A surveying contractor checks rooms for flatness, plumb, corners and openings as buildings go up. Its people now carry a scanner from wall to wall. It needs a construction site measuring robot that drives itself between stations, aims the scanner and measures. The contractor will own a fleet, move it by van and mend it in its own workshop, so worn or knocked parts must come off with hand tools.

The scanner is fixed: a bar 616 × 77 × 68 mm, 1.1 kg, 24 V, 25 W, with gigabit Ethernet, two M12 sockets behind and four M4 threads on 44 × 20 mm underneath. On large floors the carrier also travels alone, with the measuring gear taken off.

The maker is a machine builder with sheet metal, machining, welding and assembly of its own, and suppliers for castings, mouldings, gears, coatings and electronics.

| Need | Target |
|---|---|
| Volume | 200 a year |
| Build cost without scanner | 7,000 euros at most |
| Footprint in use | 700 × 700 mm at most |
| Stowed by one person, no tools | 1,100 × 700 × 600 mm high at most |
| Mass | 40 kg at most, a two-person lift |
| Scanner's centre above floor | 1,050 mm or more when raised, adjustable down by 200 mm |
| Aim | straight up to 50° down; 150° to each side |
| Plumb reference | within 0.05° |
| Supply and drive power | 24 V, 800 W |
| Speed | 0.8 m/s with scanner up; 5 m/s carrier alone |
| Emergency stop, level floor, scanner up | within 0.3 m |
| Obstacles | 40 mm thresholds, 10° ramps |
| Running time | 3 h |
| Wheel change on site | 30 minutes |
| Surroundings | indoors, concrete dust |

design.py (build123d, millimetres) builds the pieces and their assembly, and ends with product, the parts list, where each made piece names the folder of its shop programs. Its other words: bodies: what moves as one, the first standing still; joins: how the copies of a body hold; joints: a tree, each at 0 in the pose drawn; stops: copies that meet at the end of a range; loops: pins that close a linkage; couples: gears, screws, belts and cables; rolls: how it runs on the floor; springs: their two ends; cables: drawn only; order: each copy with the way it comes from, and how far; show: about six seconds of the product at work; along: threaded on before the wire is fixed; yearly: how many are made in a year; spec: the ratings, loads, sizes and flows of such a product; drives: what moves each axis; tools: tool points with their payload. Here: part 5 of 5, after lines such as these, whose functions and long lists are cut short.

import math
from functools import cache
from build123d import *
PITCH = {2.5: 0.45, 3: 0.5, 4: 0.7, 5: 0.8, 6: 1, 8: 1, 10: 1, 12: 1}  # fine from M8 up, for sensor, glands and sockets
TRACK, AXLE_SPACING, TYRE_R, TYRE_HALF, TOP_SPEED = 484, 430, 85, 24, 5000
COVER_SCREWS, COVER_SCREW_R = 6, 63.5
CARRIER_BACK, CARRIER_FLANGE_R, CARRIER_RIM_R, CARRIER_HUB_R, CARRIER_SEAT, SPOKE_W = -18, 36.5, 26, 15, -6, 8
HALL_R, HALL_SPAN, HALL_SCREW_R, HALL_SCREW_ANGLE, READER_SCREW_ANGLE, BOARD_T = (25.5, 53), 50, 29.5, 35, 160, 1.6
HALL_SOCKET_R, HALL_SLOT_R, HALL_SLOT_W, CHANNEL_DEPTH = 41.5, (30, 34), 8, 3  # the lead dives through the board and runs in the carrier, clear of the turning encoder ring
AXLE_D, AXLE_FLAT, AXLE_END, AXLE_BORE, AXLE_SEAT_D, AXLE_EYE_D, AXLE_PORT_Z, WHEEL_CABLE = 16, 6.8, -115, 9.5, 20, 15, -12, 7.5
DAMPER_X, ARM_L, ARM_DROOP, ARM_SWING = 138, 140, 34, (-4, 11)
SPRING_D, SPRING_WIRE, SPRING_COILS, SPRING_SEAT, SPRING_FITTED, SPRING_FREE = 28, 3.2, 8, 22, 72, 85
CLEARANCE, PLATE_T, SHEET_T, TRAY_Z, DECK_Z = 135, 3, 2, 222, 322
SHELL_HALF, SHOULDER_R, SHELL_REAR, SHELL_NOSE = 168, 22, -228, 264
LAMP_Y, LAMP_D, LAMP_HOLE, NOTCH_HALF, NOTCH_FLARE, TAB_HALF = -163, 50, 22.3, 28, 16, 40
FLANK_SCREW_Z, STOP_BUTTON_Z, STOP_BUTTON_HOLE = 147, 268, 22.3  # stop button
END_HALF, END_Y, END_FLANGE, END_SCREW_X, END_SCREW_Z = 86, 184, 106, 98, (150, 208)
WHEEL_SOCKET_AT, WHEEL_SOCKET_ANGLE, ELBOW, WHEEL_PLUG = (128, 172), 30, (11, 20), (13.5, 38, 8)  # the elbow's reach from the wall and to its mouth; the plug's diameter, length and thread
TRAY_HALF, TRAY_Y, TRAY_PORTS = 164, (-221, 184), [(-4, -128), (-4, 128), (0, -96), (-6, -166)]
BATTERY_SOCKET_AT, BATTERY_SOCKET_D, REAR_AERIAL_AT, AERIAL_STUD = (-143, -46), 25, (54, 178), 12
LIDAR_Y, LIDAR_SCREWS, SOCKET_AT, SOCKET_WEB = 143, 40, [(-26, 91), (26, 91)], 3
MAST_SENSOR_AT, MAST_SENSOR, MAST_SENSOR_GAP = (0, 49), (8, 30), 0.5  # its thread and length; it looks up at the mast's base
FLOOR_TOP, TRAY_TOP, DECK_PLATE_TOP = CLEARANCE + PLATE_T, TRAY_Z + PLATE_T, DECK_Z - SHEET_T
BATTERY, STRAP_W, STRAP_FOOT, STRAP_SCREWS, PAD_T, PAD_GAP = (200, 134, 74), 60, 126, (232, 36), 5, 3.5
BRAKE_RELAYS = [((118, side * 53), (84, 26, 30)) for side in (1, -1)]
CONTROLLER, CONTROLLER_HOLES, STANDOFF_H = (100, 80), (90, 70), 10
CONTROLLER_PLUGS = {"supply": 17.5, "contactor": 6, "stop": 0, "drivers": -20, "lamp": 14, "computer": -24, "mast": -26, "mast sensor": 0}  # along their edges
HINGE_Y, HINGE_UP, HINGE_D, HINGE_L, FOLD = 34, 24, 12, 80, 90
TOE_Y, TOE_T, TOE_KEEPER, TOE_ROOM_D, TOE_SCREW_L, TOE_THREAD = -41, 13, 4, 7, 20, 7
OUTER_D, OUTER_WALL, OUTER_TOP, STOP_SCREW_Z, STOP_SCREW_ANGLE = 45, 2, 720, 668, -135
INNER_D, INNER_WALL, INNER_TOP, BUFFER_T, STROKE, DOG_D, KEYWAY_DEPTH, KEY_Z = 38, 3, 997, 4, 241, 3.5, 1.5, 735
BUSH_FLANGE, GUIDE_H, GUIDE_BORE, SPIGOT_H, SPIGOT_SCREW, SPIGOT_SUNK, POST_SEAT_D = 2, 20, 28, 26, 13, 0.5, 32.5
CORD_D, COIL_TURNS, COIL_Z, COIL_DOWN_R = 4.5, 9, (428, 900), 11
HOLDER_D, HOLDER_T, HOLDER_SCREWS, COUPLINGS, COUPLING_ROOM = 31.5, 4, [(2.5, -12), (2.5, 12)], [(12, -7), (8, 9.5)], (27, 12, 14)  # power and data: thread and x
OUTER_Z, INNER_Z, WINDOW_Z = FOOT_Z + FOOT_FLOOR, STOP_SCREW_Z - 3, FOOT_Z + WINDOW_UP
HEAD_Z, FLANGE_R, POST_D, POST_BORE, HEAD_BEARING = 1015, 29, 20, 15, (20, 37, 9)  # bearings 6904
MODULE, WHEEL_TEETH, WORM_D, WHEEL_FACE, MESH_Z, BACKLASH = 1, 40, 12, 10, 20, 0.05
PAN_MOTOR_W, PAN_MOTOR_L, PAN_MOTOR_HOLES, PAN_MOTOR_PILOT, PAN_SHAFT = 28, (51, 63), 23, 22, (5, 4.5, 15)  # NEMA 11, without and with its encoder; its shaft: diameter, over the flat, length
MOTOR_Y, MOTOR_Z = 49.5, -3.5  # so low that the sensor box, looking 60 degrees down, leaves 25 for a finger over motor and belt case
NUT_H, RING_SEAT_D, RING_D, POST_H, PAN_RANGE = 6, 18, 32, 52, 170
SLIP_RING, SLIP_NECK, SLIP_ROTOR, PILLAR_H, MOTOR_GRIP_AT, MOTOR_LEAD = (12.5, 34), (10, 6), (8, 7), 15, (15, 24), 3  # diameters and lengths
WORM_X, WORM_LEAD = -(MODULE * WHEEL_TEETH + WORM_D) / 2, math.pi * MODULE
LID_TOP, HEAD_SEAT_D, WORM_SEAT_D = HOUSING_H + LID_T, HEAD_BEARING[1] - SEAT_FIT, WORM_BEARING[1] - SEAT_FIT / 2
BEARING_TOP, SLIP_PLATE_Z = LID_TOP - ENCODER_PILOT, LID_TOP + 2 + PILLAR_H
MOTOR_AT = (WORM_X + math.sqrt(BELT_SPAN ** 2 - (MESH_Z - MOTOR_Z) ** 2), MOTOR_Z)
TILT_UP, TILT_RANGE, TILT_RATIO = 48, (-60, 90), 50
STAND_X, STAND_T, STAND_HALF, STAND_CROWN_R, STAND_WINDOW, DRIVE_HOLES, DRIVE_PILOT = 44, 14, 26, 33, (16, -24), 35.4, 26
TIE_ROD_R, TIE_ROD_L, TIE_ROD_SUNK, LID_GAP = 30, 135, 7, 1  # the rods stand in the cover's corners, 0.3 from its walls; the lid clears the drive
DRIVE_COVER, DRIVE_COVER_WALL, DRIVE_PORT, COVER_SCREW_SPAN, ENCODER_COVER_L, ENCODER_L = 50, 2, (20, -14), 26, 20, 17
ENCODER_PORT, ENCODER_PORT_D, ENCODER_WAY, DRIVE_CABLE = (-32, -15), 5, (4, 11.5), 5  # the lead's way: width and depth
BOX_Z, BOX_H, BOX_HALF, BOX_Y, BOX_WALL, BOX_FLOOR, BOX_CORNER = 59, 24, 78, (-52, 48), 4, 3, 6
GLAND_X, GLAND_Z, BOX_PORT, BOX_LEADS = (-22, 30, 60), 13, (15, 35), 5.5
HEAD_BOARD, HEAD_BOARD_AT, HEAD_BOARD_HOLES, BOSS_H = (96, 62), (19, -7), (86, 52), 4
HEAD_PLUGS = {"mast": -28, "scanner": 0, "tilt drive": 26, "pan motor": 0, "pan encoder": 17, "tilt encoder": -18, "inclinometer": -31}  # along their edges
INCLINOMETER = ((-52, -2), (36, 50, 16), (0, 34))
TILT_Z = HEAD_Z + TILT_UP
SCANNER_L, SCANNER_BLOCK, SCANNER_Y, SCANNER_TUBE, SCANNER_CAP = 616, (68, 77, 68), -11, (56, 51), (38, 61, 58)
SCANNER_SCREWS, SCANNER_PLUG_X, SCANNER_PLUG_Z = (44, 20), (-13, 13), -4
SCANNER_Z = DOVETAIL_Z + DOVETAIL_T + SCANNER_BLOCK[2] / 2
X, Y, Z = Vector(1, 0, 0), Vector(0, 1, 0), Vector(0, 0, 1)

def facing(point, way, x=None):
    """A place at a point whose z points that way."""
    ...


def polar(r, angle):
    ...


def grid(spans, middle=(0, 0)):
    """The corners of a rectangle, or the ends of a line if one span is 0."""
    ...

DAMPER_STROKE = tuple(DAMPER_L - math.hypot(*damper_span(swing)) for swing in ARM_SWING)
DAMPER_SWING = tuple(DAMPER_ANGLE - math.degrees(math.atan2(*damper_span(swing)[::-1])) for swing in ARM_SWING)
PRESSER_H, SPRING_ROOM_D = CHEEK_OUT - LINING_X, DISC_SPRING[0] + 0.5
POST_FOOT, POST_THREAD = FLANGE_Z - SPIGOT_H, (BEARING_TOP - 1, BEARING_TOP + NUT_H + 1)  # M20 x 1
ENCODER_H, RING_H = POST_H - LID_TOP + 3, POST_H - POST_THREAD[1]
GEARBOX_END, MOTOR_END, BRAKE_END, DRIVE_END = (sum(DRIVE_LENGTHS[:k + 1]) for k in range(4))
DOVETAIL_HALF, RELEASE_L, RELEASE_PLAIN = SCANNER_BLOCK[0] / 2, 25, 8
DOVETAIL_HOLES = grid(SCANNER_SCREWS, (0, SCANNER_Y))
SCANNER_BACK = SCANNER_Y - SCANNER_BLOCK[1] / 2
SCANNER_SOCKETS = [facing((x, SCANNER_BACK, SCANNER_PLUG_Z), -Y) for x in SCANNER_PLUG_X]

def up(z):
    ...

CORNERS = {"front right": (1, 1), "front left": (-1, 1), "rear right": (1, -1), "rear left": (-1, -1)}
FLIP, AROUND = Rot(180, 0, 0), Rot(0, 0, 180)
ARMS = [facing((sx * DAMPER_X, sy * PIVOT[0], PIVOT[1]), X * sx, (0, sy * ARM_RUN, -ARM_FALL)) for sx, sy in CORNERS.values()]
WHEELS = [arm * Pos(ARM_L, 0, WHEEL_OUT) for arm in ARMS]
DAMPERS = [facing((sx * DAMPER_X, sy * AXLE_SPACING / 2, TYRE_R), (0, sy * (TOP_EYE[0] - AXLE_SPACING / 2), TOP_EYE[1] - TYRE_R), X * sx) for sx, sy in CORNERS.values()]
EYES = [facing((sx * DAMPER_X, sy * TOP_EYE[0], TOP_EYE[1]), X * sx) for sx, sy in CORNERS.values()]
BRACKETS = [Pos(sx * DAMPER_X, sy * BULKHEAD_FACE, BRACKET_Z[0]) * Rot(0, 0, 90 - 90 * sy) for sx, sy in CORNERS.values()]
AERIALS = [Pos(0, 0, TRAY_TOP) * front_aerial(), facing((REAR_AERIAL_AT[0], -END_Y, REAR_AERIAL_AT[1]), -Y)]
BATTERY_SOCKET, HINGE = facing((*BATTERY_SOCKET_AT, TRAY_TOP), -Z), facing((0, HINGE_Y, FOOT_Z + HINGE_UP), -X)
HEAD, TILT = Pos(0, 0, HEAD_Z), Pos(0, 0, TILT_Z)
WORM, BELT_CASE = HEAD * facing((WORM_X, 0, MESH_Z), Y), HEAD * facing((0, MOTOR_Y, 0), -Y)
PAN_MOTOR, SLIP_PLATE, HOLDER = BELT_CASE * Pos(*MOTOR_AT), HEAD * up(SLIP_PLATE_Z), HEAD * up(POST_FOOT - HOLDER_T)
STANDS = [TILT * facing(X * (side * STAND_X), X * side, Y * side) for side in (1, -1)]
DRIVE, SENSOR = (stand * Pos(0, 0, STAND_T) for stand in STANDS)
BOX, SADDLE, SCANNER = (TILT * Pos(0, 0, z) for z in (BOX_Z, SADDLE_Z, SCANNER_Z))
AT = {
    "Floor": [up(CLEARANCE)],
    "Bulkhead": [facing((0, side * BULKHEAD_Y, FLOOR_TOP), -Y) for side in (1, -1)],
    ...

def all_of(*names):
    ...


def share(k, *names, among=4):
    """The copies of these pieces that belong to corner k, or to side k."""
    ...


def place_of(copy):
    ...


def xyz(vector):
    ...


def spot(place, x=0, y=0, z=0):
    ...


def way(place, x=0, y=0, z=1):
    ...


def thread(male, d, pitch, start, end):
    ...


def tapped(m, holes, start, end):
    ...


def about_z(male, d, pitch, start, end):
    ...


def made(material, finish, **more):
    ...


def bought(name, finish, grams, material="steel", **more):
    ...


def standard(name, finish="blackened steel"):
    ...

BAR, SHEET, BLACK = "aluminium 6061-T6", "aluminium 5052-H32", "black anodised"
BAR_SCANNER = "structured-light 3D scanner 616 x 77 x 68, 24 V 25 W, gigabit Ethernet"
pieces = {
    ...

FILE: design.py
    "Yoke dowel": standard("ISO2338 3x8", "steel"),
    "Yoke screw": standard("ISO10642 M4x12"),
    "Sensor box": made(BAR, BLACK),
    "Box bushing": bought("strain relief bushing, hole 10 x 9, round cord 5.5, 3 mm panel", "black plastic", 0.7, "PA6"),
    "Gland": bought("nylon cable gland M10 x 1, cable 4 to 6 mm", "black plastic", 3, "PA6", threads=about_z(True, 10, 1, 0, -BOX_WALL)),
    "Brass gland": bought("brass EMC cable gland M10 x 1, cable 4 to 6 mm", "brass", 8, "brass", threads=about_z(True, 10, 1, 0, -BOX_WALL)),
    "Inclinometer": bought("two-axis inclinometer 0.01 degree, CAN, 24 V 0.5 W", "blue paint", 55, "aluminium", threads=tapped(4, grid(INCLINOMETER[2]), 0, 8)),
    "Inclinometer screw": standard("ISO7380 M4x10"),
    "Head board": made("FR4", "green"),
    "Head board screw": standard("ISO7380 M3x8"),
    "Saddle": made(BAR, BLACK),
    "Saddle screw": standard("ISO4762 M4x16"),
    "Saddle pin": standard("ISO2338 4x10", "steel"),
    "Key pin": standard("ISO2338 3x8", "steel"),
    "Release screw": bought("knurled thumb screw M4 x 25, with collar, head 16 x 9.5", "blackened steel", 9.8, threads=about_z(True, 4, 0.7, 0, -RELEASE_L)),
    "Dovetail plate": made(BAR, BLACK),
    "Dovetail screw": standard("ISO10642 M4x16"),
    "Scanner block": bought(BAR_SCANNER, BLACK, 480, "aluminium", threads=tapped(4, DOVETAIL_HOLES, -SCANNER_BLOCK[2] / 2, 9 - SCANNER_BLOCK[2] / 2)
                            + [thread(male, 12, 1, spot(place, z=start), spot(place, z=9)) for place, male, start in zip(SCANNER_SOCKETS, (True, False), (0, 1))]),
    "Scanner tube": bought(BAR_SCANNER, "#1c1c20 plastic", 250, "carbon fibre"),
    "Scanner window": bought(BAR_SCANNER, "#4a1016 plastic", 5, "glass"),
    "Scanner cap": bought(BAR_SCANNER, "black plastic", 55, "ABS"),
    "Scanner plug": bought("cable plug M12 A-coded, 4 contacts, 4 A", "black plastic", 14, "PA6", threads=about_z(False, 12, 1, 2, 9)),
}
for name, piece in pieces.items():
    if "bought" not in piece:
        piece["folder"] = name.lower().replace(" ", "_")

bodies = {"frame": all_of("Floor")}
joints, loops, stops, springs, drives, joins = [], [], [], [], [], []


def join(how, firsts, seconds):
    """Joins copies pair by pair; where one list is shorter, each of its copies takes an even share of the other."""
    count = max(len(firsts), len(seconds))
    joins.extend([firsts[k * len(firsts) // count], seconds[k * len(seconds) // count], how] for k in range(count))


def hinge(name, parent, child, place, span=None, **more):
    joints.append({"name": name, "type": "hinge", "on": parent, "moves": child, "at": spot(place), "axis": way(place), **({"range": list(span)} if span else {}), **more})


# The wheels' ratings are the motors'; TOP_SPEED is for the base alone. With its mast the robot tips at 0.73 g or with 23 J, so the controller keeps to 1 m/s (18 J) and 0.2 g, and starts so.
# It frees TOP_SPEED only while the mast sensor's NC output is on and its NO output off, and no head answers on the bus: a broken lead or a dead sensor counts as a mast.
# With a mast it doesn't drive unless the inclinometer answers and agrees with the inertial sensor that the mast is upright. It stops when the radio link is lost.
# A driver gives a wheel 40 A for 3 s, then 14.5 A, and draws 20 A at most from the drive rail: 200 W a wheel.
for k, (corner, (sx, sy)) in enumerate(CORNERS.items()):
    arm, wheel, damper, rod = (f"{corner} {link}" for link in ("arm", "wheel", "damper", "rod"))
    bodies[arm] = share(k, "Swing arm", "Pivot bush", "Axle cap", "Cap screw", "Axle", "Axle circlip", "Axle grommet", "Port bush", "Carrier key", "Stator carrier", "Carrier circlip",
                        "Stack key", "Stator stack", "Stator winding", "Hall board", "Encoder reader", "Sensor screw", "Wheel shim", "Wheel wave washer", "Wheel bearing inner ring")
    bodies[wheel] = share(k, "Rim", "Tyre", "Magnet ring", "Outer cover", "Inner cover", "Encoder ring", "Axle seal", "Cover screw", "Wheel bearing outer ring")
    bodies[damper], bodies[rod] = share(k, "Damper body", "Preload nut", "Damper spring"), share(k, "Damper rod")
    hinge(f"{corner} swing", "frame", arm, facing(ARMS[k].position, X * sy), ARM_SWING)
    hinge(wheel, arm, wheel, facing(WHEELS[k].position, -X))
    hinge(f"{corner} strut", "frame", damper, facing(EYES[k].position, X * sy), DAMPER_SWING)
    joints.append({"name": f"{corner} stroke", "type": "slide", "on": damper, "moves": rod, "at": spot(DAMPERS[k]), "axis": way(DAMPERS[k]), "range": list(DAMPER_STROKE)})
    loops.append({"between": [rod, arm], "at": spot(DAMPERS[k]), "axis": [1, 0, 0]})
    stops += [{"joint": f"{corner} {joint}", "at": end, "between": share(k, "Damper rod", "Damper body")} for joint, span in (("swing", ARM_SWING), ("strut", DAMPER_SWING)) for end in span]
    springs.append({"copy": f"Damper spring-{k + 1}", "from": [rod, spot(DAMPERS[k], z=SPRING_SEAT)], "to": [damper, spot(DAMPERS[k], z=SPRING_SEAT + SPRING_FITTED)]})
    drives.append({"joint": wheel, "by": share(k, "Stator stack", "Magnet ring"), "rated": 5.5, "peak": 15, "speed": round(math.degrees(TOP_SPEED / TYRE_R))})  # 0.38 N m/A at 14.5 and 40 A

bodies["toe screw"] = all_of("Toe screw")
bodies["mast"] = all_of("Mast foot", "Friction washer", "Foot bush", "Foot screw", "Outer tube", "Stop washer", "Stop screw", "Mast collar", "Mast bush", "Key screw", "Pinch screw")
bodies["clamp lever"] = all_of("Clamp lever")
bodies["upper mast"] = all_of("Inner tube", "Mast guide", "Guide screw", "Drag ring", "Mast buffer", "Power coupling", "Data coupling", "Coupling holder", "Spigot screw", "Pan post", "Pan stop pin", "Tolerance ring", "Worm wheel", "Post nut",
                              "Pan bearing inner ring", "Pan encoder ring", "Encoder ring screw", "Power coupling plug", "Data coupling plug", "Holder screw", "Slip ring rotor", "Slip ring bush")
bodies["head"] = all_of("Pan housing", "Pan seal", "Pan bearing outer ring", "Pan lid", "Lid screw", "Pan encoder", "Pan encoder screw", "Worm bearing outer ring", "Worm circlip", "Worm plug", "Pan motor", "Pan motor screw", "Bearing stand", "Stand screw",
                        "Stand dowel", "Tilt wave washer", "Tilt bearing outer ring", "Flange screw", "Tilt gearbox", "Tilt motor", "Tilt brake", "Tilt motor encoder", "Drive cover", "Drive grommet", "Drive lid",
                        "Tie rod", "Tie rod nut", "Tilt encoder", "Encoder cover", "Encoder bushing", "End screw", "Encoder pillar", "Slip ring plate", "Slip ring", "Slip ring nut", "Motor lead grommet",
                        "Pan belt", "Belt case", "Belt plate", "Case washer", "Case screw")
bodies["worm"] = all_of("Worm", "Worm bearing inner ring", "Worm pulley") + all_of("Pulley screw")[2:]
bodies["pan rotor"] = all_of("Pan rotor", "Motor pulley") + all_of("Pulley screw")[:2]
bodies["scanner"] = all_of("Sensor box", "Stub shaft", "Stub screw", "Tilt bearing inner ring", "Tilt output", "Tilt encoder shaft", "Yoke cheek", "Yoke dowel", "Yoke screw", "Box bushing", "Gland", "Brass gland",
                           "Inclinometer", "Inclinometer screw", "Head board", "Head board screw", "Saddle", "Saddle screw", "Saddle pin", "Key pin", "Release screw", "Dovetail plate", "Dovetail screw",
                           "Scanner block", "Scanner tube", "Scanner window", "Scanner cap", "Scanner plug") + ["Data plug-2"]
bodies["tilt rotor"] = all_of("Tilt rotor")

# The toe screw comes out of the base's thread, but stays captive in the foot's toe when the mast folds.
TOE, LEVER, TOE_FREE = AT["Toe screw"][0], AT["Clamp lever"][0], 360 * (TOE_T - TOE_KEEPER) / PITCH[6]
joints += [{"name": "toe screw", "type": "screw", "on": "frame", "moves": "toe screw", "at": spot(TOE), "axis": [0, 0, 1], "pitch": PITCH[6], "range": [0, TOE_FREE], "comes_out": True},
           {"name": "mast clamp", "type": "screw", "on": "mast", "moves": "clamp lever", "at": spot(LEVER), "axis": way(LEVER), "pitch": PITCH[5], "range": [0, 7560], "comes_out": True},
           {"name": "mast slide", "type": "slide", "on": "mast", "moves": "upper mast", "at": [0, 0, OUTER_TOP], "axis": [0, 0, 1], "range": [-STROKE, 0], "after": {"mast clamp": 360}, "holds_by": ["Mast bush-1", "Inner tube-1"]}]
hinge("mast fold", "frame", "mast", HINGE, (0, FOLD), after={"toe screw": TOE_FREE}, holds_by=["Friction washer-1", "Pressure plate-1"])
hinge("pan", "upper mast", "head", HEAD, (-PAN_RANGE, PAN_RANGE))
hinge("worm", "head", "worm", WORM)
hinge("pan rotor", "head", "pan rotor", PAN_MOTOR * FLIP)
hinge("tilt", "head", "scanner", TILT * facing((0, 0, 0), X), TILT_RANGE)
hinge("tilt rotor", "head", "tilt rotor", DRIVE)
stops += [{"joint": "mast fold", "at": end, "between": ["Mast foot-1", "Mast base-1"]} for end in (0, FOLD)]
stops += [{"joint": "mast slide", "at": 0, "between": ["Inner tube-1", "Key screw-1"]}, {"joint": "mast slide", "at": -STROKE, "between": ["Mast buffer-1", "Mast bush-1"]}]
couples = [{"follows": "worm", "drive": "pan", "ratio": -WHEEL_TEETH, "between": ["Worm-1", "Worm wheel-1"]},
           {"follows": "pan rotor", "drive": "worm", "between": ["Motor pulley-1", "Worm pulley-1"], "belt": "Pan belt-1"},
           {"follows": "tilt rotor", "drive": "tilt", "ratio": TILT_RATIO, "between": ["Tilt rotor-1", "Tilt output-1"], "unit": True}]
drives += [{"joint": "pan", "by": ["Pan motor-1", "Pan rotor-1"], "rated": 2.5, "peak": 3.4, "speed": 60},  # 0.13 N m at 500 rpm and 0.18 at rest, x 1.25 x 0.95 for the belt, x 40 x 0.43; the greased worm locks itself
           {"joint": "tilt", "by": ["Tilt motor-1", "Tilt rotor-1"], "rated": 5, "peak": 10, "speed": 45, "brake": True}]  # the gearbox's rating; the motor's 0.42 N m x 50 x 0.8 is more, so its current is limited

for how, first, second in [
    ("press", "Strap nut", "Battery strap"), ("glue", "Battery pad", "Battery strap"), ("press", "Standoff", "Electronics tray"), ("press", "Unit nut", "Electronics tray"), ("snap", "Tray bushing", "Electronics tray"),
    ("weld", "Bracket ear", "Bracket web"), ("press", "Pivot bush", "Swing arm"), ("press", "Stator carrier", "Axle"), ("glue", "Stator stack", "Stator carrier"), ("snap", "Axle circlip", "Axle"),
    ("overmould", "Tyre", "Rim"), ("snap", "Carrier circlip", "Axle"), ("press", "Axle grommet", "Axle"), ("glue", "Magnet ring", "Rim"), ("glue", "Encoder ring", "Inner cover"), ("press", "Axle seal", "Inner cover"),
    ("press", "Base dowel", "Deck plate"), ("glue", "Outer tube", "Mast foot"), ("clamp", "Mast collar", "Outer tube"), ("press", "Mast buffer", "Inner tube"),
    ("glue", "Friction washer", "Mast foot"), ("press", "Worm bearing inner ring", "Worm"), ("press", "Worm bearing outer ring", "Pan housing"),
    ("snap", "Worm circlip", "Pan housing"), ("press", "Worm plug", "Pan housing"), ("press", "Tilt bearing inner ring", "Stub shaft"), ("press", "Stub shaft", "Yoke cheek"),
    ("snap", "Drive grommet", "Drive cover"), ("snap", "Box bushing", "Sensor box"), ("press", "Saddle pin", "Saddle"),
    ("press", "Port bush", "Axle"), ("snap", "Foot bush", "Outer tube"), ("press", "Encoder bushing", "Encoder cover"), ("press", "Key pin", "Saddle"), ("press", "Pan stop pin", "Pan post"),
    ("press", "Tolerance ring", "Pan post"), ("press", "Worm wheel", "Tolerance ring"), ("press", "Stand dowel", "Bearing stand"), ("press", "Yoke dowel", "Yoke cheek"),
    ("press", "Slip ring bush", "Pan post"), ("press", "Slip ring rotor", "Slip ring bush"), ("snap", "Motor lead grommet", "Slip ring plate"),
]:
    join(how, all_of(first), all_of(second))
join("press", ["Pan bearing inner ring-1"], all_of("Pan post"))  # the upper ring slides under the nut
join("press", all_of("Wheel bearing inner ring")[1::2], all_of("Axle"))  # the outboard ring slides
join("press", all_of("Panel nut"), all_of("Rear panel", "Front panel"))
join("press", all_of("Wheel bearing outer ring"), [copy for k in range(4) for copy in share(k, "Outer cover", "Inner cover")])
join("press", all_of("Pan bearing outer ring"), all_of("Pan housing", "Pan lid"))


# ---- Order of assembly
# For packing, the mast comes off with its base: four screws and two plugs. The shell then lifts 240 on the stop button's coiled lead, which is unplugged, and fuses, units and controller lie open.
# The battery comes down to the ground on the floor plate, on the slack of its leads, and its plug is then in reach under the tray.
# A wheel comes off with its plug, cap and circlip. With the four plugs out, the wheels roll freely.
# The head comes off the lowered mast with four screws: the coils are set 80 longer than they lie there, so both couplings rise out of the tube with it and are undone in the open.
# All leads are made up on the bench and laid as the units go in; a strain relief is closed on its lead before it snaps in. The mast's cords go in by its window, plug first.
# The slip ring's lower wires go down the pan post and are soldered to the couplings before their holder goes on.
# Leads that pass a gland or the box's port come with their contacts crimped on, which click into their housings in the open box.

def put(copies, direction=None, travel=40, **more):
    return [{"put": copies, **({"from": xyz(direction), "travel": travel} if direction is not None else {}), **more}]


def axially(copies, travel=25, sign=1):
    """Each copy comes along its own z; those that come the same way go in together."""
    ways = {}
    for copy in copies:
        ways.setdefault(tuple(way(place_of(copy), z=sign)), []).append(copy)
    return [step for direction, some in ways.items() for step in put(some, direction, travel)]


def group(name, steps, direction, travel):
    return [{"group": name, "steps": steps}] + put([f"@{name}"], direction, travel)


def motor_wheel(k):
    """Each bearing is pressed by the ring that is tight. A press with a guide bush holds the axle true against the magnets' pull; the inner cover is warmed and drops over its bearing."""
    out, flat = Vector(way(WHEELS[k])), way(WHEELS[k], 1, 0, 0)
    mine = lambda *names: share(k, *names)
    bearing, screws = lambda side: [mine(f"Wheel bearing {ring} ring")[side] for ring in ("inner", "outer")], mine("Cover screw")
    stator = (put(mine("Axle")) + put(bearing(1), -out, 105) + put(mine("Port bush", "Carrier key"), flat, 10) + put(mine("Stator carrier"), out, 55) + put(mine("Carrier circlip"), out, 25)
              + put(mine("Stack key"), flat, 10) + put(mine("Stator stack", "Stator winding"), out, 50) + put(mine("Hall board", "Encoder reader"), -out, 105) + axially(mine("Sensor screw")) + axially(mine("Axle grommet"), 12)
              + put(mine("Wheel shim"), out, 20) + put(mine("Wheel wave washer"), out, 20))
    outer = put(mine("Outer cover")) + put(bearing(0), -out, 20)
    inner = put(mine("Inner cover")) + put(mine("Axle seal"), out, 25) + put(mine("Encoder ring"), out, 15)
    return (put(mine("Rim")) + put(mine("Tyre"), out, 55) + put(mine("Magnet ring"), -out) + group(f"outer cover {k + 1}", outer, out, 20) + axially(screws[:COVER_SCREWS])
            + group(f"stator {k + 1}", stator, -out, 60) + group(f"inner cover {k + 1}", inner, -out, 105) + axially(screws[COVER_SCREWS:]))


def corner_steps(k):
    out, along, strut = Vector(way(ARMS[k])), way(ARMS[k], 1, 0, 0), Vector(way(DAMPERS[k]))
    mine = lambda *names: share(k, *names)
    pin = lambda n: axially(mine("Pivot screw")[n:n + 1], 55) + axially(mine("Pivot washer")[n:n + 1], 14) + axially(mine("Pivot nut")[n:n + 1], 14)
    damper = put(mine("Damper body", "Damper rod")) + put(mine("Damper spring"), strut, 125) + put(mine("Preload nut"), strut, 55)
    ahead = way(BRACKETS[k], 0, 1, 0)
    return (group(f"bracket {k + 1}", put(mine("Bracket web")) + put(mine("Bracket ear"), ahead, 10), ahead, 40) + axially(mine("Bracket bolt"))
            + group(f"arm {k + 1}", put(mine("Swing arm")) + axially(mine("Pivot bush"), 12), along, 60) + pin(0)
            + group(f"damper {k + 1}", damper, (0, CORNERS[list(CORNERS)[k]][1], 1), 50) + put(mine("Eye spacer"), Z) + pin(1)
            + group(f"wheel {k + 1}", motor_wheel(k), out, 90) + put(mine("Axle cap"), along, 20) + axially(mine("Cap screw")) + axially(mine("Axle circlip"), 10))


def cheek_steps(k):
    """The stub is pressed into its cheek, then the bearing on the stub by its inner ring; the stands only slide on."""
    out, mine = Vector(way(STANDS[k])), lambda *names: share(k, *names, among=2)
    return put(mine("Yoke cheek")) + axially(mine("Yoke dowel"), 10) + put(mine("Stub shaft"), out, 15) + put(rings("Tilt bearing", k + 1), out, 15)


def stand_steps(k, unit, covers):
    out, mine = Vector(way(STANDS[k])), lambda *names: share(k, *names, among=2)
    return (put(mine("Bearing stand")) + axially(mine("Stand dowel"), 10) + put(all_of(*unit), out, 30) + axially(mine("Flange screw")) + put(mine("Tilt wave washer"), -out, 25) + covers)


def aerial_steps(k):
    return axially([f"Aerial-{k}"], 20) + axially([f"Aerial nut-{k}"], 15)


def socket_steps(k):
    return axially(share(k, "Wheel socket", among=2), 12) + axially(share(k, "Wheel socket nut", among=2), 12)


def rings(name, k):
    return [f"{name} {ring} ring-{k}" for ring in ("inner", "outer")]


rear_wall = (put(["Rear wall-1"]) + socket_steps(1) + axially(["Main switch-1"], 50) + axially(["Main switch nut-1"], 45)
             + axially(["Charging socket-1"], 20, -1) + axially(["Charging socket nut-1"], 15) + axially(["Charging cap-1"], 15) + aerial_steps(2))
tray = (put(["Electronics tray-1"]) + axially(all_of("Standoff"), 15, -1) + axially(all_of("Unit nut"), 10) + axially(all_of("Tray bushing"), 10) + axially(["Battery socket-1"], 20, -1) + axially(["Battery socket nut-1"], 15)
        + put(all_of("Computer", "Wheel driver", "Router", "Converter", "Contactor", "Brake relay", "Fuse block", "Fuse holder", "Sense fuse"), Z) + axially(all_of("Unit screw"), 60) + put(["Controller board-1"], Z, 60) + axially(all_of("Controller screw"))
        + group("rear panel", put(["Rear panel-1"]) + axially(all_of("Panel nut")[:3], 10) + put(all_of("Lamp base", "Lamp dome"), Z, 25) + axially(["Lamp nut-1"]), Z, 60)
        + group("front panel", put(["Front panel-1"]) + axially(all_of("Panel nut")[3:], 10) + aerial_steps(1), Z, 60) + axially(all_of("Panel screw")))
deck = (put(["Deck plate-1"]) + axially(all_of("Deck socket", "Data socket"), 25, -1) + axially(all_of("Deck socket nut", "Data socket nut"), 15)
        + put(["Lidar-1"], Z) + axially(all_of("Lidar screw")) + axially(all_of("Base dowel"), 12) + axially(["Mast sensor-1"], 15) + axially(["Mast sensor nut-1"]))
shell = put(["Shell-1"]) + put(all_of("Stop button body", "Stop button head"), X, 20) + axially(["Stop button nut-1"], 15) + put(["Stop button contacts-1"], -X, 20)
yoke = (put(["Sensor box-1"]) + group("right cheek", cheek_steps(0), -Z, 20) + group("left cheek", cheek_steps(1), -Z, 20) + axially(all_of("Yoke screw"), 35) + axially(["Box bushing-1"], 30)
        + axially(all_of("Gland", "Brass gland"), 10) + put(["Inclinometer-1"], Z) + axially(all_of("Inclinometer screw")) + put(["Head board-1"], Z) + axially(all_of("Head board screw")))
saddle = put(["Saddle-1"]) + axially(all_of("Saddle pin", "Key pin"), 15)
drive_covers = (axially(all_of("Tie rod"), 15) + put(["Drive cover-1"], X, TIE_ROD_L) + axially(["Drive grommet-1"], 12) + put(["Drive lid-1"], X, 10) + axially(all_of("Tie rod nut"), 10))
encoder_covers = group("encoder cover", put(["Encoder cover-1"]) + axially(["Encoder bushing-1"], 10), -X, 25) + axially(all_of("End screw"))
tilt_unit = (yoke + group("drive stand", stand_steps(0, ("Tilt gearbox", "Tilt output", "Tilt motor", "Tilt rotor", "Tilt brake", "Tilt motor encoder"), drive_covers), X, 60)
             + group("encoder stand", stand_steps(1, ("Tilt encoder", "Tilt encoder shaft"), encoder_covers), -X, 60))

# The belt is hooked on the motor's pulley in its case, which goes on 3 to the left so that the slack loop drops over the worm's pulley, and slides back to tighten it.
pan_motor = put(all_of("Pan motor", "Pan rotor")) + put(["Motor pulley-1"], -Y, 20) + axially(all_of("Pulley screw")[:2], 10)
belt_case = put(["Belt case-1"]) + group("pan motor", pan_motor, Y, 25) + axially(all_of("Pan motor screw")) + put(["Pan belt-1"], -Y, 12)
belt_drive = (put(["Belt plate-1"], Y, 25) + put(["Worm pulley-1"], Y, 20) + axially(all_of("Pulley screw")[2:], 10) + group("belt case", belt_case, Y, 25)
              + axially(all_of("Case washer"), 20) + axially(all_of("Case screw"), 30))
slip_ring = (put(["Slip ring plate-1"]) + put(all_of("Slip ring", "Slip ring rotor"), -Z, 12) + axially(["Slip ring nut-1"], 10) + put(["Slip ring bush-1"], -Z, 10) + axially(["Motor lead grommet-1"], 10))
couplings = put(["Coupling holder-1"]) + axially(all_of("Power coupling", "Data coupling"), 10)
head = (put(["Pan post-1"]) + axially(["Pan stop pin-1"], 10) + put(["Pan seal-1"], Z, 60) + group("pan housing", put(["Pan housing-1"]) + put(rings("Pan bearing", 1), -Z, 15), Z, 60) + put(["Tolerance ring-1"], Z, 45)
        + put(["Worm wheel-1"], Z, 50) + put(["Worm-1"], Y, 65, lead=WORM_LEAD, at=spot(WORM)) + put(rings("Worm bearing", 1), Y, 35) + put(rings("Worm bearing", 2), -Y, 20)
        + axially(all_of("Worm circlip"), 30) + axially(["Worm plug-1"], 10) + belt_drive
        + group("pan lid", put(["Pan lid-1"]) + put(rings("Pan bearing", 2), Z, 15), Z, 30) + axially(all_of("Lid screw")) + put(["Post nut-1"], Z, 20)
        + put(["Pan encoder ring-1"], Z, 15) + axially(["Encoder ring screw-1"], 10) + put(["Pan encoder-1"], Z, 20) + axially(all_of("Encoder pillar"), 20)
        + group("slip ring", slip_ring, Z, 45) + axially(all_of("Pan encoder screw")) + group("couplings", couplings, -Z, 10) + axially(all_of("Holder screw")) + group("tilt unit", tilt_unit, Z, 60) + axially(all_of("Stand screw"))
        + axially(all_of("Stub screw"), 12) + group("saddle", saddle, Z, 20) + axially(all_of("Saddle screw")) + axially(all_of("Power coupling plug", "Data coupling plug"), 12))
inner_tube = put(["Inner tube-1"]) + group("guide", put(["Mast guide-1"]) + put(["Drag ring-2"], Z, 40) + put(["Drag ring-1"], -Z, 15), -Z, 40) + axially(all_of("Guide screw"), 10)
mast = (put(["Mast foot-1"]) + axially(all_of("Friction washer"), 10) + put(["Outer tube-1"], Z, 50) + axially(all_of("Foot screw")) + put(["Foot bush-1"], Y, 20) + group("inner tube", inner_tube, Z, 90) + axially(["Stop washer-1"], 10) + axially(["Stop screw-1"], 10)
        + put(["Mast collar-1"], Z, 315) + put(["Mast bush-1"], Z, 285) + axially(all_of("Key screw", "Pinch screw", "Clamp lever")) + put(["Mast buffer-1"], Z, 10))
hinge_pin = put(["Hinge pin-1"]) + [step for copy in all_of("Disc spring", "Thrust washer")[::-1] for step in put([copy], X, HINGE_L + 20)]
scanner = put(all_of("Scanner block", "Scanner tube", "Scanner window", "Scanner cap")) + put(["Dovetail plate-1"], -Z, 10) + axially(all_of("Dovetail screw"))

order = (put(["Floor-1"]) + put(all_of("Bulkhead"), Z) + axially(all_of("Floor screw")) + put(["Battery-1"], Z, 180)
         + group("battery strap", put(["Battery strap-1"]) + axially(all_of("Strap nut"), 10) + put(["Battery pad-1"], -Z, 80), Z, 180) + axially(all_of("Strap screw"))
         + [step for k in range(4) for step in corner_steps(k)]
         + group("front wall", put(["Front wall-1"]) + socket_steps(0), Z, 180) + group("rear wall", rear_wall, Z, 180) + axially(all_of("Wall screw")) + axially(all_of("Wheel plug"), 12)
         + group("tray", tray, Z, 100) + axially(all_of("Tray screw")) + axially(["Battery plug-1"], 15) + group("deck", deck, Z, 30) + axially(all_of("Deck plate screw"))
         + group("shell", shell, Z, 240) + axially(all_of("Shell screw")) + put(["Mast base-1"], Z, 45) + axially(all_of("Base screw"), 45)
         + put(["Pressure plate-1"], path=[[PRESSER_H + 2, 0, 0], [0, 0, 50]]) + group("mast", mast, Z, 50) + group("hinge pin", hinge_pin, -X, HINGE_L + 20) + axially(["Hinge washer-1"], 20) + axially(["Hinge nut-1"], 20) + axially(["Toe screw-1"])
         + group("head", head, Z, 75) + axially(all_of("Spigot screw"))
         + group("scanner", scanner, X, 130) + axially(["Release screw-1"]) + axially(all_of("Scanner plug", "Deck plug", "Data plug"), 15))

# ---- Electrics
# Battery rail, 24 V 50 A, 6 mm2: pack - its plug under the tray - 50 A fuse - main switch - the contactor's line terminal and the fuse block. All returns meet on the fuse block's minus bar.
# Drive rail, 24 V 40 A, 4 mm2 and 20 A a driver: from the contactor to both wheel drivers. The controller board precharges it through 20 ohms before the contactor closes,
#   and measures it: if it stays up while the stop button is pressed, the contactor has welded, and the robot won't start again. That core has its own 1 A fuse beside the contactor's load terminal.
# Stop line, 24 V: the stop button and the controller board's transistor lie in series with the contactor's coil, both drivers' enable inputs and the coils of both brake relays.
#   Stopped, switched off or without a battery, the relays short each wheel's phases. The motors then brake with about 200 N per m/s and take the heat in their windings:
#   The wheels have no holding brake, as hub motors of this kind have none.
# Logic rail, 24 V, from a 7.5 A fuse by a 10 A VH plug, and the controller board's own 5 A fuse. Each lead that leaves the board has a smaller fuse:
#   2 A for stop line, lamp and mast sensor, 0.5 A for the head board and the inclinometer, and 3 A for the head drive rail.
# Head drive rail, 24 V 2.4 A, through the stop button's second contact, on VH pins and a doubled XH pin: pan motor, tilt motor, brake and the scanner with its laser.
# 12 V from the converter, behind the other 7.5 A fuse: computer and router. 5 V 1 A from the computer's USB port: lidar. The router's two aerials stand outside the metal, fore and aft.
# Each wheel: three phases of 2.5 mm2, Hall board and encoder reader in one cable to a keyed plug on the end wall, and from there to its channel of a wheel driver.
#   The drivers hang on the CAN bus, which has 120 ohms on the controller board and on the head board.
# Mast cord 1: both 24 V rails and CAN to the head board, by GX16 and M12 of 5 pins and 4 A. Mast cord 2: gigabit Ethernet from the computer to the scanner, by M12 X and M8 of 8 pins.
#   Both are coiled, and end in couplings under the pan post. From there a slip ring takes them over the pan axis, with three rings of 2 A each for the head drive rail and the return.
#   No power plug fits a data socket.
# Head board: pan motor with its encoder and the pan encoder, the tilt encoder (floor port); tilt motor, brake and motor encoder (right gland); scanner power (middle gland).
#   The inclinometer takes 24 V and CAN by a 4-pin XH plug, and the two axis encoders 5 V by 4-pin PH plugs: neither kind mates with the other's socket.
# The controller board switches the lamp and the stop line and reads the stop button and both outputs of the mast sensor. The charging socket goes to the pack's own charging port, through the battery's plug.
BEND = 3.1  # bend radius over cable diameter
RED, DARK = "red plastic", "black rubber"


def run(d, corners, body="frame", place=Pos()):
    """Points and directions along straight runs with round bends. A corner (x, y, z, body) hands the cable over to that body."""
    points, through = [Vector(spot(place, *c[:3])) for c in corners], []
    for k, (corner, p) in enumerate(zip(corners, points)):
        body = corner[3] if len(corner) > 3 else body
        before, after = ((points[min(j + 1, len(points) - 1)] - points[min(max(j, 0), len(points) - 2)] if j >= 0 else points[1] - p).normalized() for j in (k - 1, k))
        half = math.radians(before.get_angle(after)) / 2
        reach, bulge = BEND * d * math.tan(half), BEND * d * (1 / math.cos(half) - 1)
        bend = [(p - before * reach, before), (p + (after - before).normalized() * bulge, before + after), (p + after * reach, after)] if half > 0.02 else [(p, after)]
        through += [[body, xyz(q), xyz(heading.normalized())] for q, heading in bend]
    return through


def cable(d, corners, finish=DARK, **more):
    return {"d": d, "finish": finish, "through": run(d, corners, **more)}


def coil(place, r, length, turns, start, body):
    """Points and directions along a coiled cord that runs up the z of a place; body(z) carries it there."""
    return [[body(z), spot(place, *polar(r, angle), z), way(place, *Vector(*polar(2 * math.pi * r, angle + 90), length / turns).normalized())]
            for angle, z in ((start + 90 * k, length * k / (4 * turns)) for k in range(4 * turns + 1))]


def mast_cords(side, loop, end):
    """One from the loop on the deck through the window and coiled up both tubes to its coupling, one from there to the slip ring, and one on from the slip ring. The coil narrows as it is drawn out."""
    x, high, wound, (_, socket_x) = side * (CORD_D / 2 + 0.1), COIL_Z[1] - COIL_Z[0], 2 * math.pi * COIL_TURNS, COUPLINGS[side > 0]
    r = math.sqrt((wound * COIL_DOWN_R) ** 2 + (high - STROKE) ** 2 - high ** 2) / wound
    foot = run(CORD_D, loop + [(x, 36, WINDOW_Z, "mast"), (x, 0, WINDOW_Z), (x, 0, WINDOW_Z + 16)])
    turns = coil(up(COIL_Z[0]), r, high, COIL_TURNS, 90 - 90 * side, lambda z: "mast" if COIL_Z[0] + z < INNER_Z - GUIDE_H else "upper mast")
    plug = [["upper mast", spot(HOLDER, socket_x, 0, z), [0, 0, 1]] for z in (-35, -29)]
    return [{"d": CORD_D, "finish": DARK, "through": foot + turns + plug},
            cable(3, [(socket_x, 0, POST_FOOT + 2), (1.7 * side, 0, POST_FOOT + 22), (1.7 * side, 0, SLIP_PLATE_Z - SLIP_RING[1] - SLIP_ROTOR[1])], body="upper mast", place=HEAD),
            cable(CORD_D, [(x, 0, HEAD_Z + SLIP_PLATE_Z + SLIP_NECK[1]), (x, 0, TILT_Z + 32)] + end, body="head")]


def stop_lead():
    """Coiled, 380 long, so that the shell can be lifted with it."""
    start = run(3, [(EDGE_X, PLUGS["stop"], CONTROLLER_UP), (62, PLUGS["stop"], CONTROLLER_UP), (66, 10, 250), (68, 10, 260)])
    turns = coil(facing((70, 0, STOP_BUTTON_Z), X), 10, 30, 5, 0, lambda z: "frame")
    end = run(3, [turns[-1][1], (102, 10, STOP_BUTTON_Z + 9), (SHELL_HALF - 47, 6, STOP_BUTTON_Z + 7)])
    return {"d": 3, "finish": DARK, "through": start + turns + end[2:]}


def from_box(plug, d, dx, dy, spare=()):
    """From a socket at the front of the head board, in a loop under the saddle, down through the strain relief that grips all three leads in one sleeve."""
    x, y, bend = BOX_PORT[0] + dx, BOX_PORT[1] + dy, BEND * d
    low = [(HEAD_PLUG_X[plug], BOARD_FRONT - 1), *(spare or [(HEAD_PLUG_X[plug], BOARD_FRONT + bend)])]
    return [(*p, SOCKET_UP) for p in low] + [(*low[-1], SOCKET_UP + 2 * bend + 0.2), (x, y, SOCKET_UP + 2 * bend + 0.2), (x, y, BOX_UP - 4 - bend)]


GLAND_UP, PLUG_UP, BOX_UP = TILT_Z + BOX_Z + GLAND_Z, TILT_Z + SCANNER_Z + SCANNER_PLUG_Z, TILT_Z + BOX_Z
PLUG_Y, DATA_PLUG_Y, BOARD_REAR, BOARD_FRONT = SCANNER_BACK - 26, SCANNER_BACK - 30, HEAD_BOARD_AT[1] - HEAD_BOARD[1] / 2, HEAD_BOARD_AT[1] + HEAD_BOARD[1] / 2
GLAND_IN, SOCKET_UP = BOX_Y[0] + BOX_WALL, BOX_UP + BOX_FLOOR + BOSS_H + BOARD_T + 3
HEAD_PLUG_X = {name: HEAD_BOARD_AT[0] + x for name, x in HEAD_PLUGS.items()}
PLUG_TOP, CONTROLLER_UP, DRIVE_X = DECK_PLATE_TOP + 28, TRAY_Z + STANDOFF_H + 5, STAND_X + STAND_T
DRIVE_PORT_X, (PACK_X, PACK_Y), PACK_TOP = DRIVE_X + DRIVE_PORT[0], BATTERY_SOCKET_AT, TRAY_TOP + 16
EDGE_X, EDGE_Y, PLUGS = CONTROLLER[0] / 2 - 1, CONTROLLER[1] / 2 - 1, CONTROLLER_PLUGS
MOTOR_CAP_Y = MOTOR_Y + sum(PAN_MOTOR_L) / 2
cables = [
    # Supply: the pack's three leads lie in a loop beside it
    *[cable(d, [(-BATTERY[0] / 2, PACK_Y + dx, 160), (PACK_X + dx, PACK_Y + dx, 160), (PACK_X + dx, 54, 160), (PACK_X + dx, 54, 196), (PACK_X + dx, PACK_Y + 24, 196)], finish)
      for d, dx, finish in ((5, -6, RED), (5, 0, DARK), (4, 6, DARK))],
    cable(5, [(PACK_X - 4, PACK_Y - 3, PACK_TOP), (PACK_X - 4, PACK_Y - 3, 272), (-106, -52, 272), (-106, -52, 247)], RED),
    cable(5, [(-74, -52, 247), (-74, -52, 272), (-3, -55, 272), (-3, -99, 272), (-3, -99, 178), (-3, -142, 178)], RED),
    cable(5, [(3, -142, 178), (3, -99, 178), (3, -99, 279), (3, -30, 279), (-104, 24, 297), (-134, 24, 297), (-134, 24, 277)], RED),
    cable(4, [(-128, 16, 277), (-128, 16, 291), (-128, -12, 291), (-128, -12, 247)], RED),
    cable(5, [(PACK_X, PACK_Y + 4, PACK_TOP), (PACK_X, PACK_Y + 4, 265), (-106, -15, 265), (-106, -15, 247)]),
    cable(4, [(PACK_X + 4, PACK_Y - 3, PACK_TOP), (PACK_X + 4, PACK_Y - 3, 259), (-110, -61, 259), (0, -61, 259), (0, -92.5, 259), (0, -92.5, 200), (-58, -105, 196), (-58, -146, 194), (-58, -152, 170), (-58, -170, 170)]),
    cable(4.5, [(-95, 40, 254), (-20, 40, 254), (-20, 118, 254), (30, 130, 268), (65, 130, 268), (65, 130, 249)], RED),
    cable(4.5, [(-112, -2, 247), (-112, -2, 263), (-14, -2, 270), (-14, 112, 258), (36, 106, 268), (75, 106, 268), (75, 106, 249)]),
    cable(4.5, [(-95, 28, 254), (32, 28, 258), (32, -116, 262), (50, -139, 272), (85, -139, 272), (85, -139, 249)], RED),
    cable(4.5, [(-118, -8, 247), (-118, -8, 272), (26, -8, 262), (26, -116, 262), (44, -159, 272), (75, -159, 272), (75, -159, 249)]),
    cable(4, [(-95, -13, 235), (-62, -13, 229), (-62, 56, 229), (58, 56, 229), (58, 20, 236), (78, 20, 236)]),
    cable(4, [(90, -28, 249), (90, -28, 297), (70, -58, 297), (-80, -58, 297), (-88, -76, 247), (-125, -70, 247), (-125, -90, 247)]),
    cable(3, [(90, 28, 249), (90, 28, 280), (36, 56, 280), (-72, 56, 280), (-72, 72, 237), (-72, 91, 237)]),
    cable(4, [(-95, -8, 236), (-70, -8, 236), (-70, PLUGS["supply"], CONTROLLER_UP), (-EDGE_X, PLUGS["supply"], CONTROLLER_UP)]),
    # Control
    cable(3, [(-95, 22, 250), (-78, 22, 250), (-62, PLUGS["contactor"], CONTROLLER_UP), (-EDGE_X, PLUGS["contactor"], CONTROLLER_UP)]),
    cable(2, [(-95, 40, 248), (-84, 40, 248), (-84, 61, 234), (-101, 61, 234)], RED),
    cable(2, [(-116, 61, 245), (-116, 61, 265), (-82, 61, 265), (-82, 16, 265), (-60, PLUGS["contactor"] + 3, CONTROLLER_UP), (-EDGE_X, PLUGS["contactor"] + 3, CONTROLLER_UP)], RED),
    cable(3, [(PLUGS["mast sensor"], EDGE_Y, CONTROLLER_UP), (*MAST_SENSOR_AT, CONTROLLER_UP), (*MAST_SENSOR_AT, DECK_PLATE_TOP - MAST_SENSOR_GAP - MAST_SENSOR[1])]),
    stop_lead(),
    cable(3, [(EDGE_X, PLUGS["drivers"], CONTROLLER_UP), (66, PLUGS["drivers"], CONTROLLER_UP), (70, -80, CONTROLLER_UP), (90, -85, 239), (90, -108, 239)]),
    cable(3, [(115, -120, 249), (115, -120, 292), (115, 100, 292), (115, 100, 249)]),
    # Each brake relay: the phases of two wheels, and its coil from the driver's enable terminals
    *[cable(d, [(x, relay_y, 255), (x, relay_y, 276), (x, driver_y, 276), (x, driver_y, 249)])
      for ((_, relay_y), _), driver_y in zip(BRAKE_RELAYS, (100, -120)) for d, x in ((5, 105), (5, 145), (2.5, 135))],
    cable(3, [(PLUGS["lamp"], -EDGE_Y, CONTROLLER_UP), (PLUGS["lamp"], -150, 252), (14, LAMP_Y, 275), (0, LAMP_Y, 285), (0, LAMP_Y, DECK_PLATE_TOP - 20)]),
    cable(3, [(PLUGS["computer"], -EDGE_Y, CONTROLLER_UP), (PLUGS["computer"], -52, CONTROLLER_UP), (-12, -66, 244), (-12, -116, 247), (-23, -116, 247)]),
    cable(4, [(PLUGS["mast"], EDGE_Y, CONTROLLER_UP), (PLUGS["mast"], 50, CONTROLLER_UP), (*SOCKET_AT[0], 246), (*SOCKET_AT[0], DECK_PLATE_TOP - SOCKET_WEB - 12)]),
    cable(5, [(-23, -145, 247), (-6, -145, 247), (-6, -145, 286), (-14, 30, 286), (26, 50, 272), (26, SOCKET_AT[1][1], 272), (*SOCKET_AT[1], DECK_PLATE_TOP - SOCKET_WEB - 12)]),
    cable(3, [(-125, -192, 247), (-125, -210, 247), (-125, -210, 303), (-118, 75, 303), (-118, 75, 237), (-118, 91, 237)]),
    cable(3, [(-90, -192, 247), (-90, -210, 247), (-90, -210, 306), (-90, 110, 306), (-30, LIDAR_Y, 296), (0, LIDAR_Y, 296), (0, LIDAR_Y, DECK_PLATE_TOP + 6)]),
    # Aerials
    cable(3, [(-72, 149, 237), (-72, 166, 237), (-50, 178, 284), spot(AERIALS[0], z=-36), spot(AERIALS[0], z=-12)]),
    cable(3, [(-118, 149, 237), (-118, 166, 237), (-152, 160, 285), (-152, -168, 285), (-8, -168, 285), (-8, -168, 207), (54, -152, 202), spot(AERIALS[1], z=-32), spot(AERIALS[1], z=-12)]),
    # Mast and head. Behind the head the power cord hangs in a loop of 220 and the data cord in one of 285; looking straight up takes 185 and 260
    *mast_cords(-1, [(*SOCKET_AT[0], PLUG_TOP), (*SOCKET_AT[0], 406), (-34, 94, 444), (-6, 88, 440), (14, 78, 398), (-3, 68, WINDOW_Z)],
                [(-8, -42, TILT_Z + 32), (GLAND_X[0], -58, TILT_Z + 2), (GLAND_X[0], -102, TILT_Z + 2, "scanner"), (GLAND_X[0], -98, GLAND_UP), (GLAND_X[0], GLAND_IN, GLAND_UP)]),
    *mast_cords(1, [(*SOCKET_AT[1], PLUG_TOP), (*SOCKET_AT[1], 392), (-2, 104, 398), (-14, 80, 406), (12, 58, 410)],
                [(2, -42, TILT_Z + 32), (2, -58, TILT_Z - 4), (8, -112, TILT_Z - 4, "scanner"), (SCANNER_PLUG_X[1], -108, PLUG_UP), (SCANNER_PLUG_X[1], DATA_PLUG_Y, PLUG_UP)]),
    cable(5, [(GLAND_X[1], GLAND_IN, GLAND_UP), (GLAND_X[1], -88, GLAND_UP), (SCANNER_PLUG_X[0], -101, PLUG_UP), (SCANNER_PLUG_X[0], PLUG_Y, PLUG_UP)], body="scanner"),
    # The tilt drive's lead hangs in a loop of 230 between its two grips; looking straight up takes 195
    cable(DRIVE_CABLE, [(GLAND_X[2], GLAND_IN, GLAND_UP), (GLAND_X[2], -82, GLAND_UP), (20, -78, TILT_Z - 14), (DRIVE_PORT_X - 14, -48, TILT_Z - 14, "head"), (DRIVE_PORT_X - 14, -44, TILT_Z + 47),
                        (DRIVE_PORT_X, DRIVE_PORT[1], TILT_Z + 47), (DRIVE_PORT_X, DRIVE_PORT[1], TILT_Z + 17)], body="scanner"),
    *[cable(1.2, [(DRIVE_PORT[1], 19, DRIVE_PORT[0]), (DRIVE_PORT[1], 12.8, DRIVE_PORT[0]), (-22, 12.8, DRIVE_PORT[0] + 12), (-22, 12.8, z - 6), (x, 12.8, z)], body="head", place=DRIVE)
      for z, x in ((GEARBOX_END + 10, -20.5), (MOTOR_END + 14, -15.3), (BRAKE_END + 6, -14))],
    *[cable(1.2, [(x, GLAND_IN, GLAND_UP), (x, GLAND_IN + 4, GLAND_UP), (HEAD_PLUG_X[name], BOARD_REAR - 3, SOCKET_UP), (HEAD_PLUG_X[name], BOARD_REAR + 5, SOCKET_UP)], body="scanner")
      for x, name in zip(GLAND_X, ("mast", "scanner", "tilt drive"))],
    # The pan motor's lead has a loop of 105 between its two grips, and looking straight up takes 88; the tilt encoder's has 170 and needs 150
    cable(MOTOR_LEAD, from_box("pan motor", MOTOR_LEAD, 0, 1.2, [(HEAD_PLUG_X["pan motor"], 39), (50, 39)])
          + [(-16, 52, TILT_Z + 40), (-20, 22, TILT_Z + 30, "head"), (*MOTOR_GRIP_AT, TILT_Z + 26), (*MOTOR_GRIP_AT, HEAD_Z + LID_TOP + 3), (6, 53, HEAD_Z + 34), (6, 53, HEAD_Z + MOTOR_Z),
             (6, MOTOR_CAP_Y, HEAD_Z + MOTOR_Z), (MOTOR_AT[0] - PAN_MOTOR_W / 2 + 0.5, MOTOR_CAP_Y, HEAD_Z + MOTOR_Z)], body="scanner"),
    cable(2, from_box("pan encoder", 2, 1.05, -1.15) + [(24, 12, TILT_Z + 44), (-20, 8, TILT_Z + 44), (-22, 12, TILT_Z + 22, "head"), (-8, 15, TILT_Z + 18), (-8, 15, HEAD_Z + LID_TOP + ENCODER_H)], body="scanner"),
    cable(2, from_box("tilt encoder", 2, -1.05, -1.15) + [(-4, 30, TILT_Z + 50), (-8, 64, TILT_Z + 50), (-6, 64, TILT_Z + 10), (-4, 40, TILT_Z - 10, "head"), spot(SENSOR, *ENCODER_PORT, -18), spot(SENSOR, *ENCODER_PORT, 10.3),
                                                        spot(SENSOR, -18, ENCODER_PORT[1], 10.3), spot(SENSOR, -11, -12, 10.3)], body="scanner"),
    cable(2.5, [(INCLINOMETER[0][0], 20, SOCKET_UP - 1), (INCLINOMETER[0][0], 38, SOCKET_UP - 1), (HEAD_PLUG_X["inclinometer"], 38, SOCKET_UP), (HEAD_PLUG_X["inclinometer"], BOARD_FRONT - 1, SOCKET_UP)], body="scanner"),
]
for k, (corner, (sx, sy)) in enumerate(CORNERS.items()):
    arm, (port_x, port_y), axle = f"{corner} arm", TRAY_PORTS[sy > 0], (sy * AXLE_SPACING / 2, TYRE_R)
    lane, wall, lead_z = port_y + (WHEEL_CABLE / 2 + 0.1) * sx, (sy * WHEEL_SOCKET_AT[0], WHEEL_SOCKET_AT[1]), CARRIER_BACK + CHANNEL_DEPTH / 2
    slot_r, socket_z = sum(HALL_SLOT_R) / 2, CARRIER_BACK - BOARD_T - 1.5
    cables += [cable(WHEEL_CABLE, [(23, lane, 240), (port_x, lane, 240), (port_x, lane, 194), (sx * 50, *wall), (sx * (END_HALF - 8), *wall)]),
               cable(WHEEL_CABLE, [spot(AT["Wheel plug"][k], z=WHEEL_PLUG[1] - 4), spot(AT["Wheel plug"][k], z=88), (sx * 101, *axle, arm), (sx * (TRACK / 2 + AXLE_PORT_Z - 9), *axle)]),
               cable(2.6, [(0, 2, -21), (0, 2, AXLE_PORT_Z), (20.5, 1, AXLE_PORT_Z), (13, 19, AXLE_PORT_Z + 3), (13, 19, 16), (22.4, 30.4, 16)], RED, body=arm, place=WHEELS[k]),
               cable(1.2, [(0, -0.4, -21), (0, -0.4, AXLE_PORT_Z - 2), (18, -0.4, AXLE_PORT_Z - 2), (24, 0, lead_z), (slot_r - 1, 0, lead_z), (slot_r + 1, 0, socket_z), (HALL_SOCKET_R - 4.5, 0, socket_z)], body=arm, place=WHEELS[k]),
               cable(1.2, [(0, -2, -21), (0, -2, AXLE_PORT_Z), (17, -2, AXLE_PORT_Z), (15, -15, AXLE_PORT_Z), (-15, -15, AXLE_PORT_Z), (-21, 0, AXLE_PORT_Z), (-HALL_R[0], 0, CARRIER_BACK - 1)], body=arm, place=WHEELS[k])]


product = {
    "name": "Indoor construction measuring robot",
    "yearly": 200,
    "pieces": pieces, "bodies": bodies, "joins": joins, "joints": joints, "stops": stops, "loops": loops, "couples": couples, "springs": springs, "drives": drives, "cables": cables, "order": order,
    "rolls": {"along": [0, 1, 0], "wheels": [[f"{corner} wheel", f"Tyre-{k + 1}"] for k, corner in enumerate(CORNERS)]},
    "tools": [{"on": "Saddle-1", "at": spot(SCANNER), "payload_kg": 1.1}],
    "show": [{"move": {"roll": 400}, "seconds": 1.1}, {"light": True, "seconds": 0.3}, {"move": {"pan": 70, "tilt": -35}, "seconds": 1.2}, {"move": {"pan": 20, "tilt": 45}, "seconds": 1.8},
             {"move": {"pan": -60, "tilt": 0}, "seconds": 1.4}, {"move": {"pan": 0, "roll": 0}, "seconds": 1.1}],
    "spec": {"size": [616, 600, 1228], "grams": 33200, "volts": 24, "watts": 800},
}
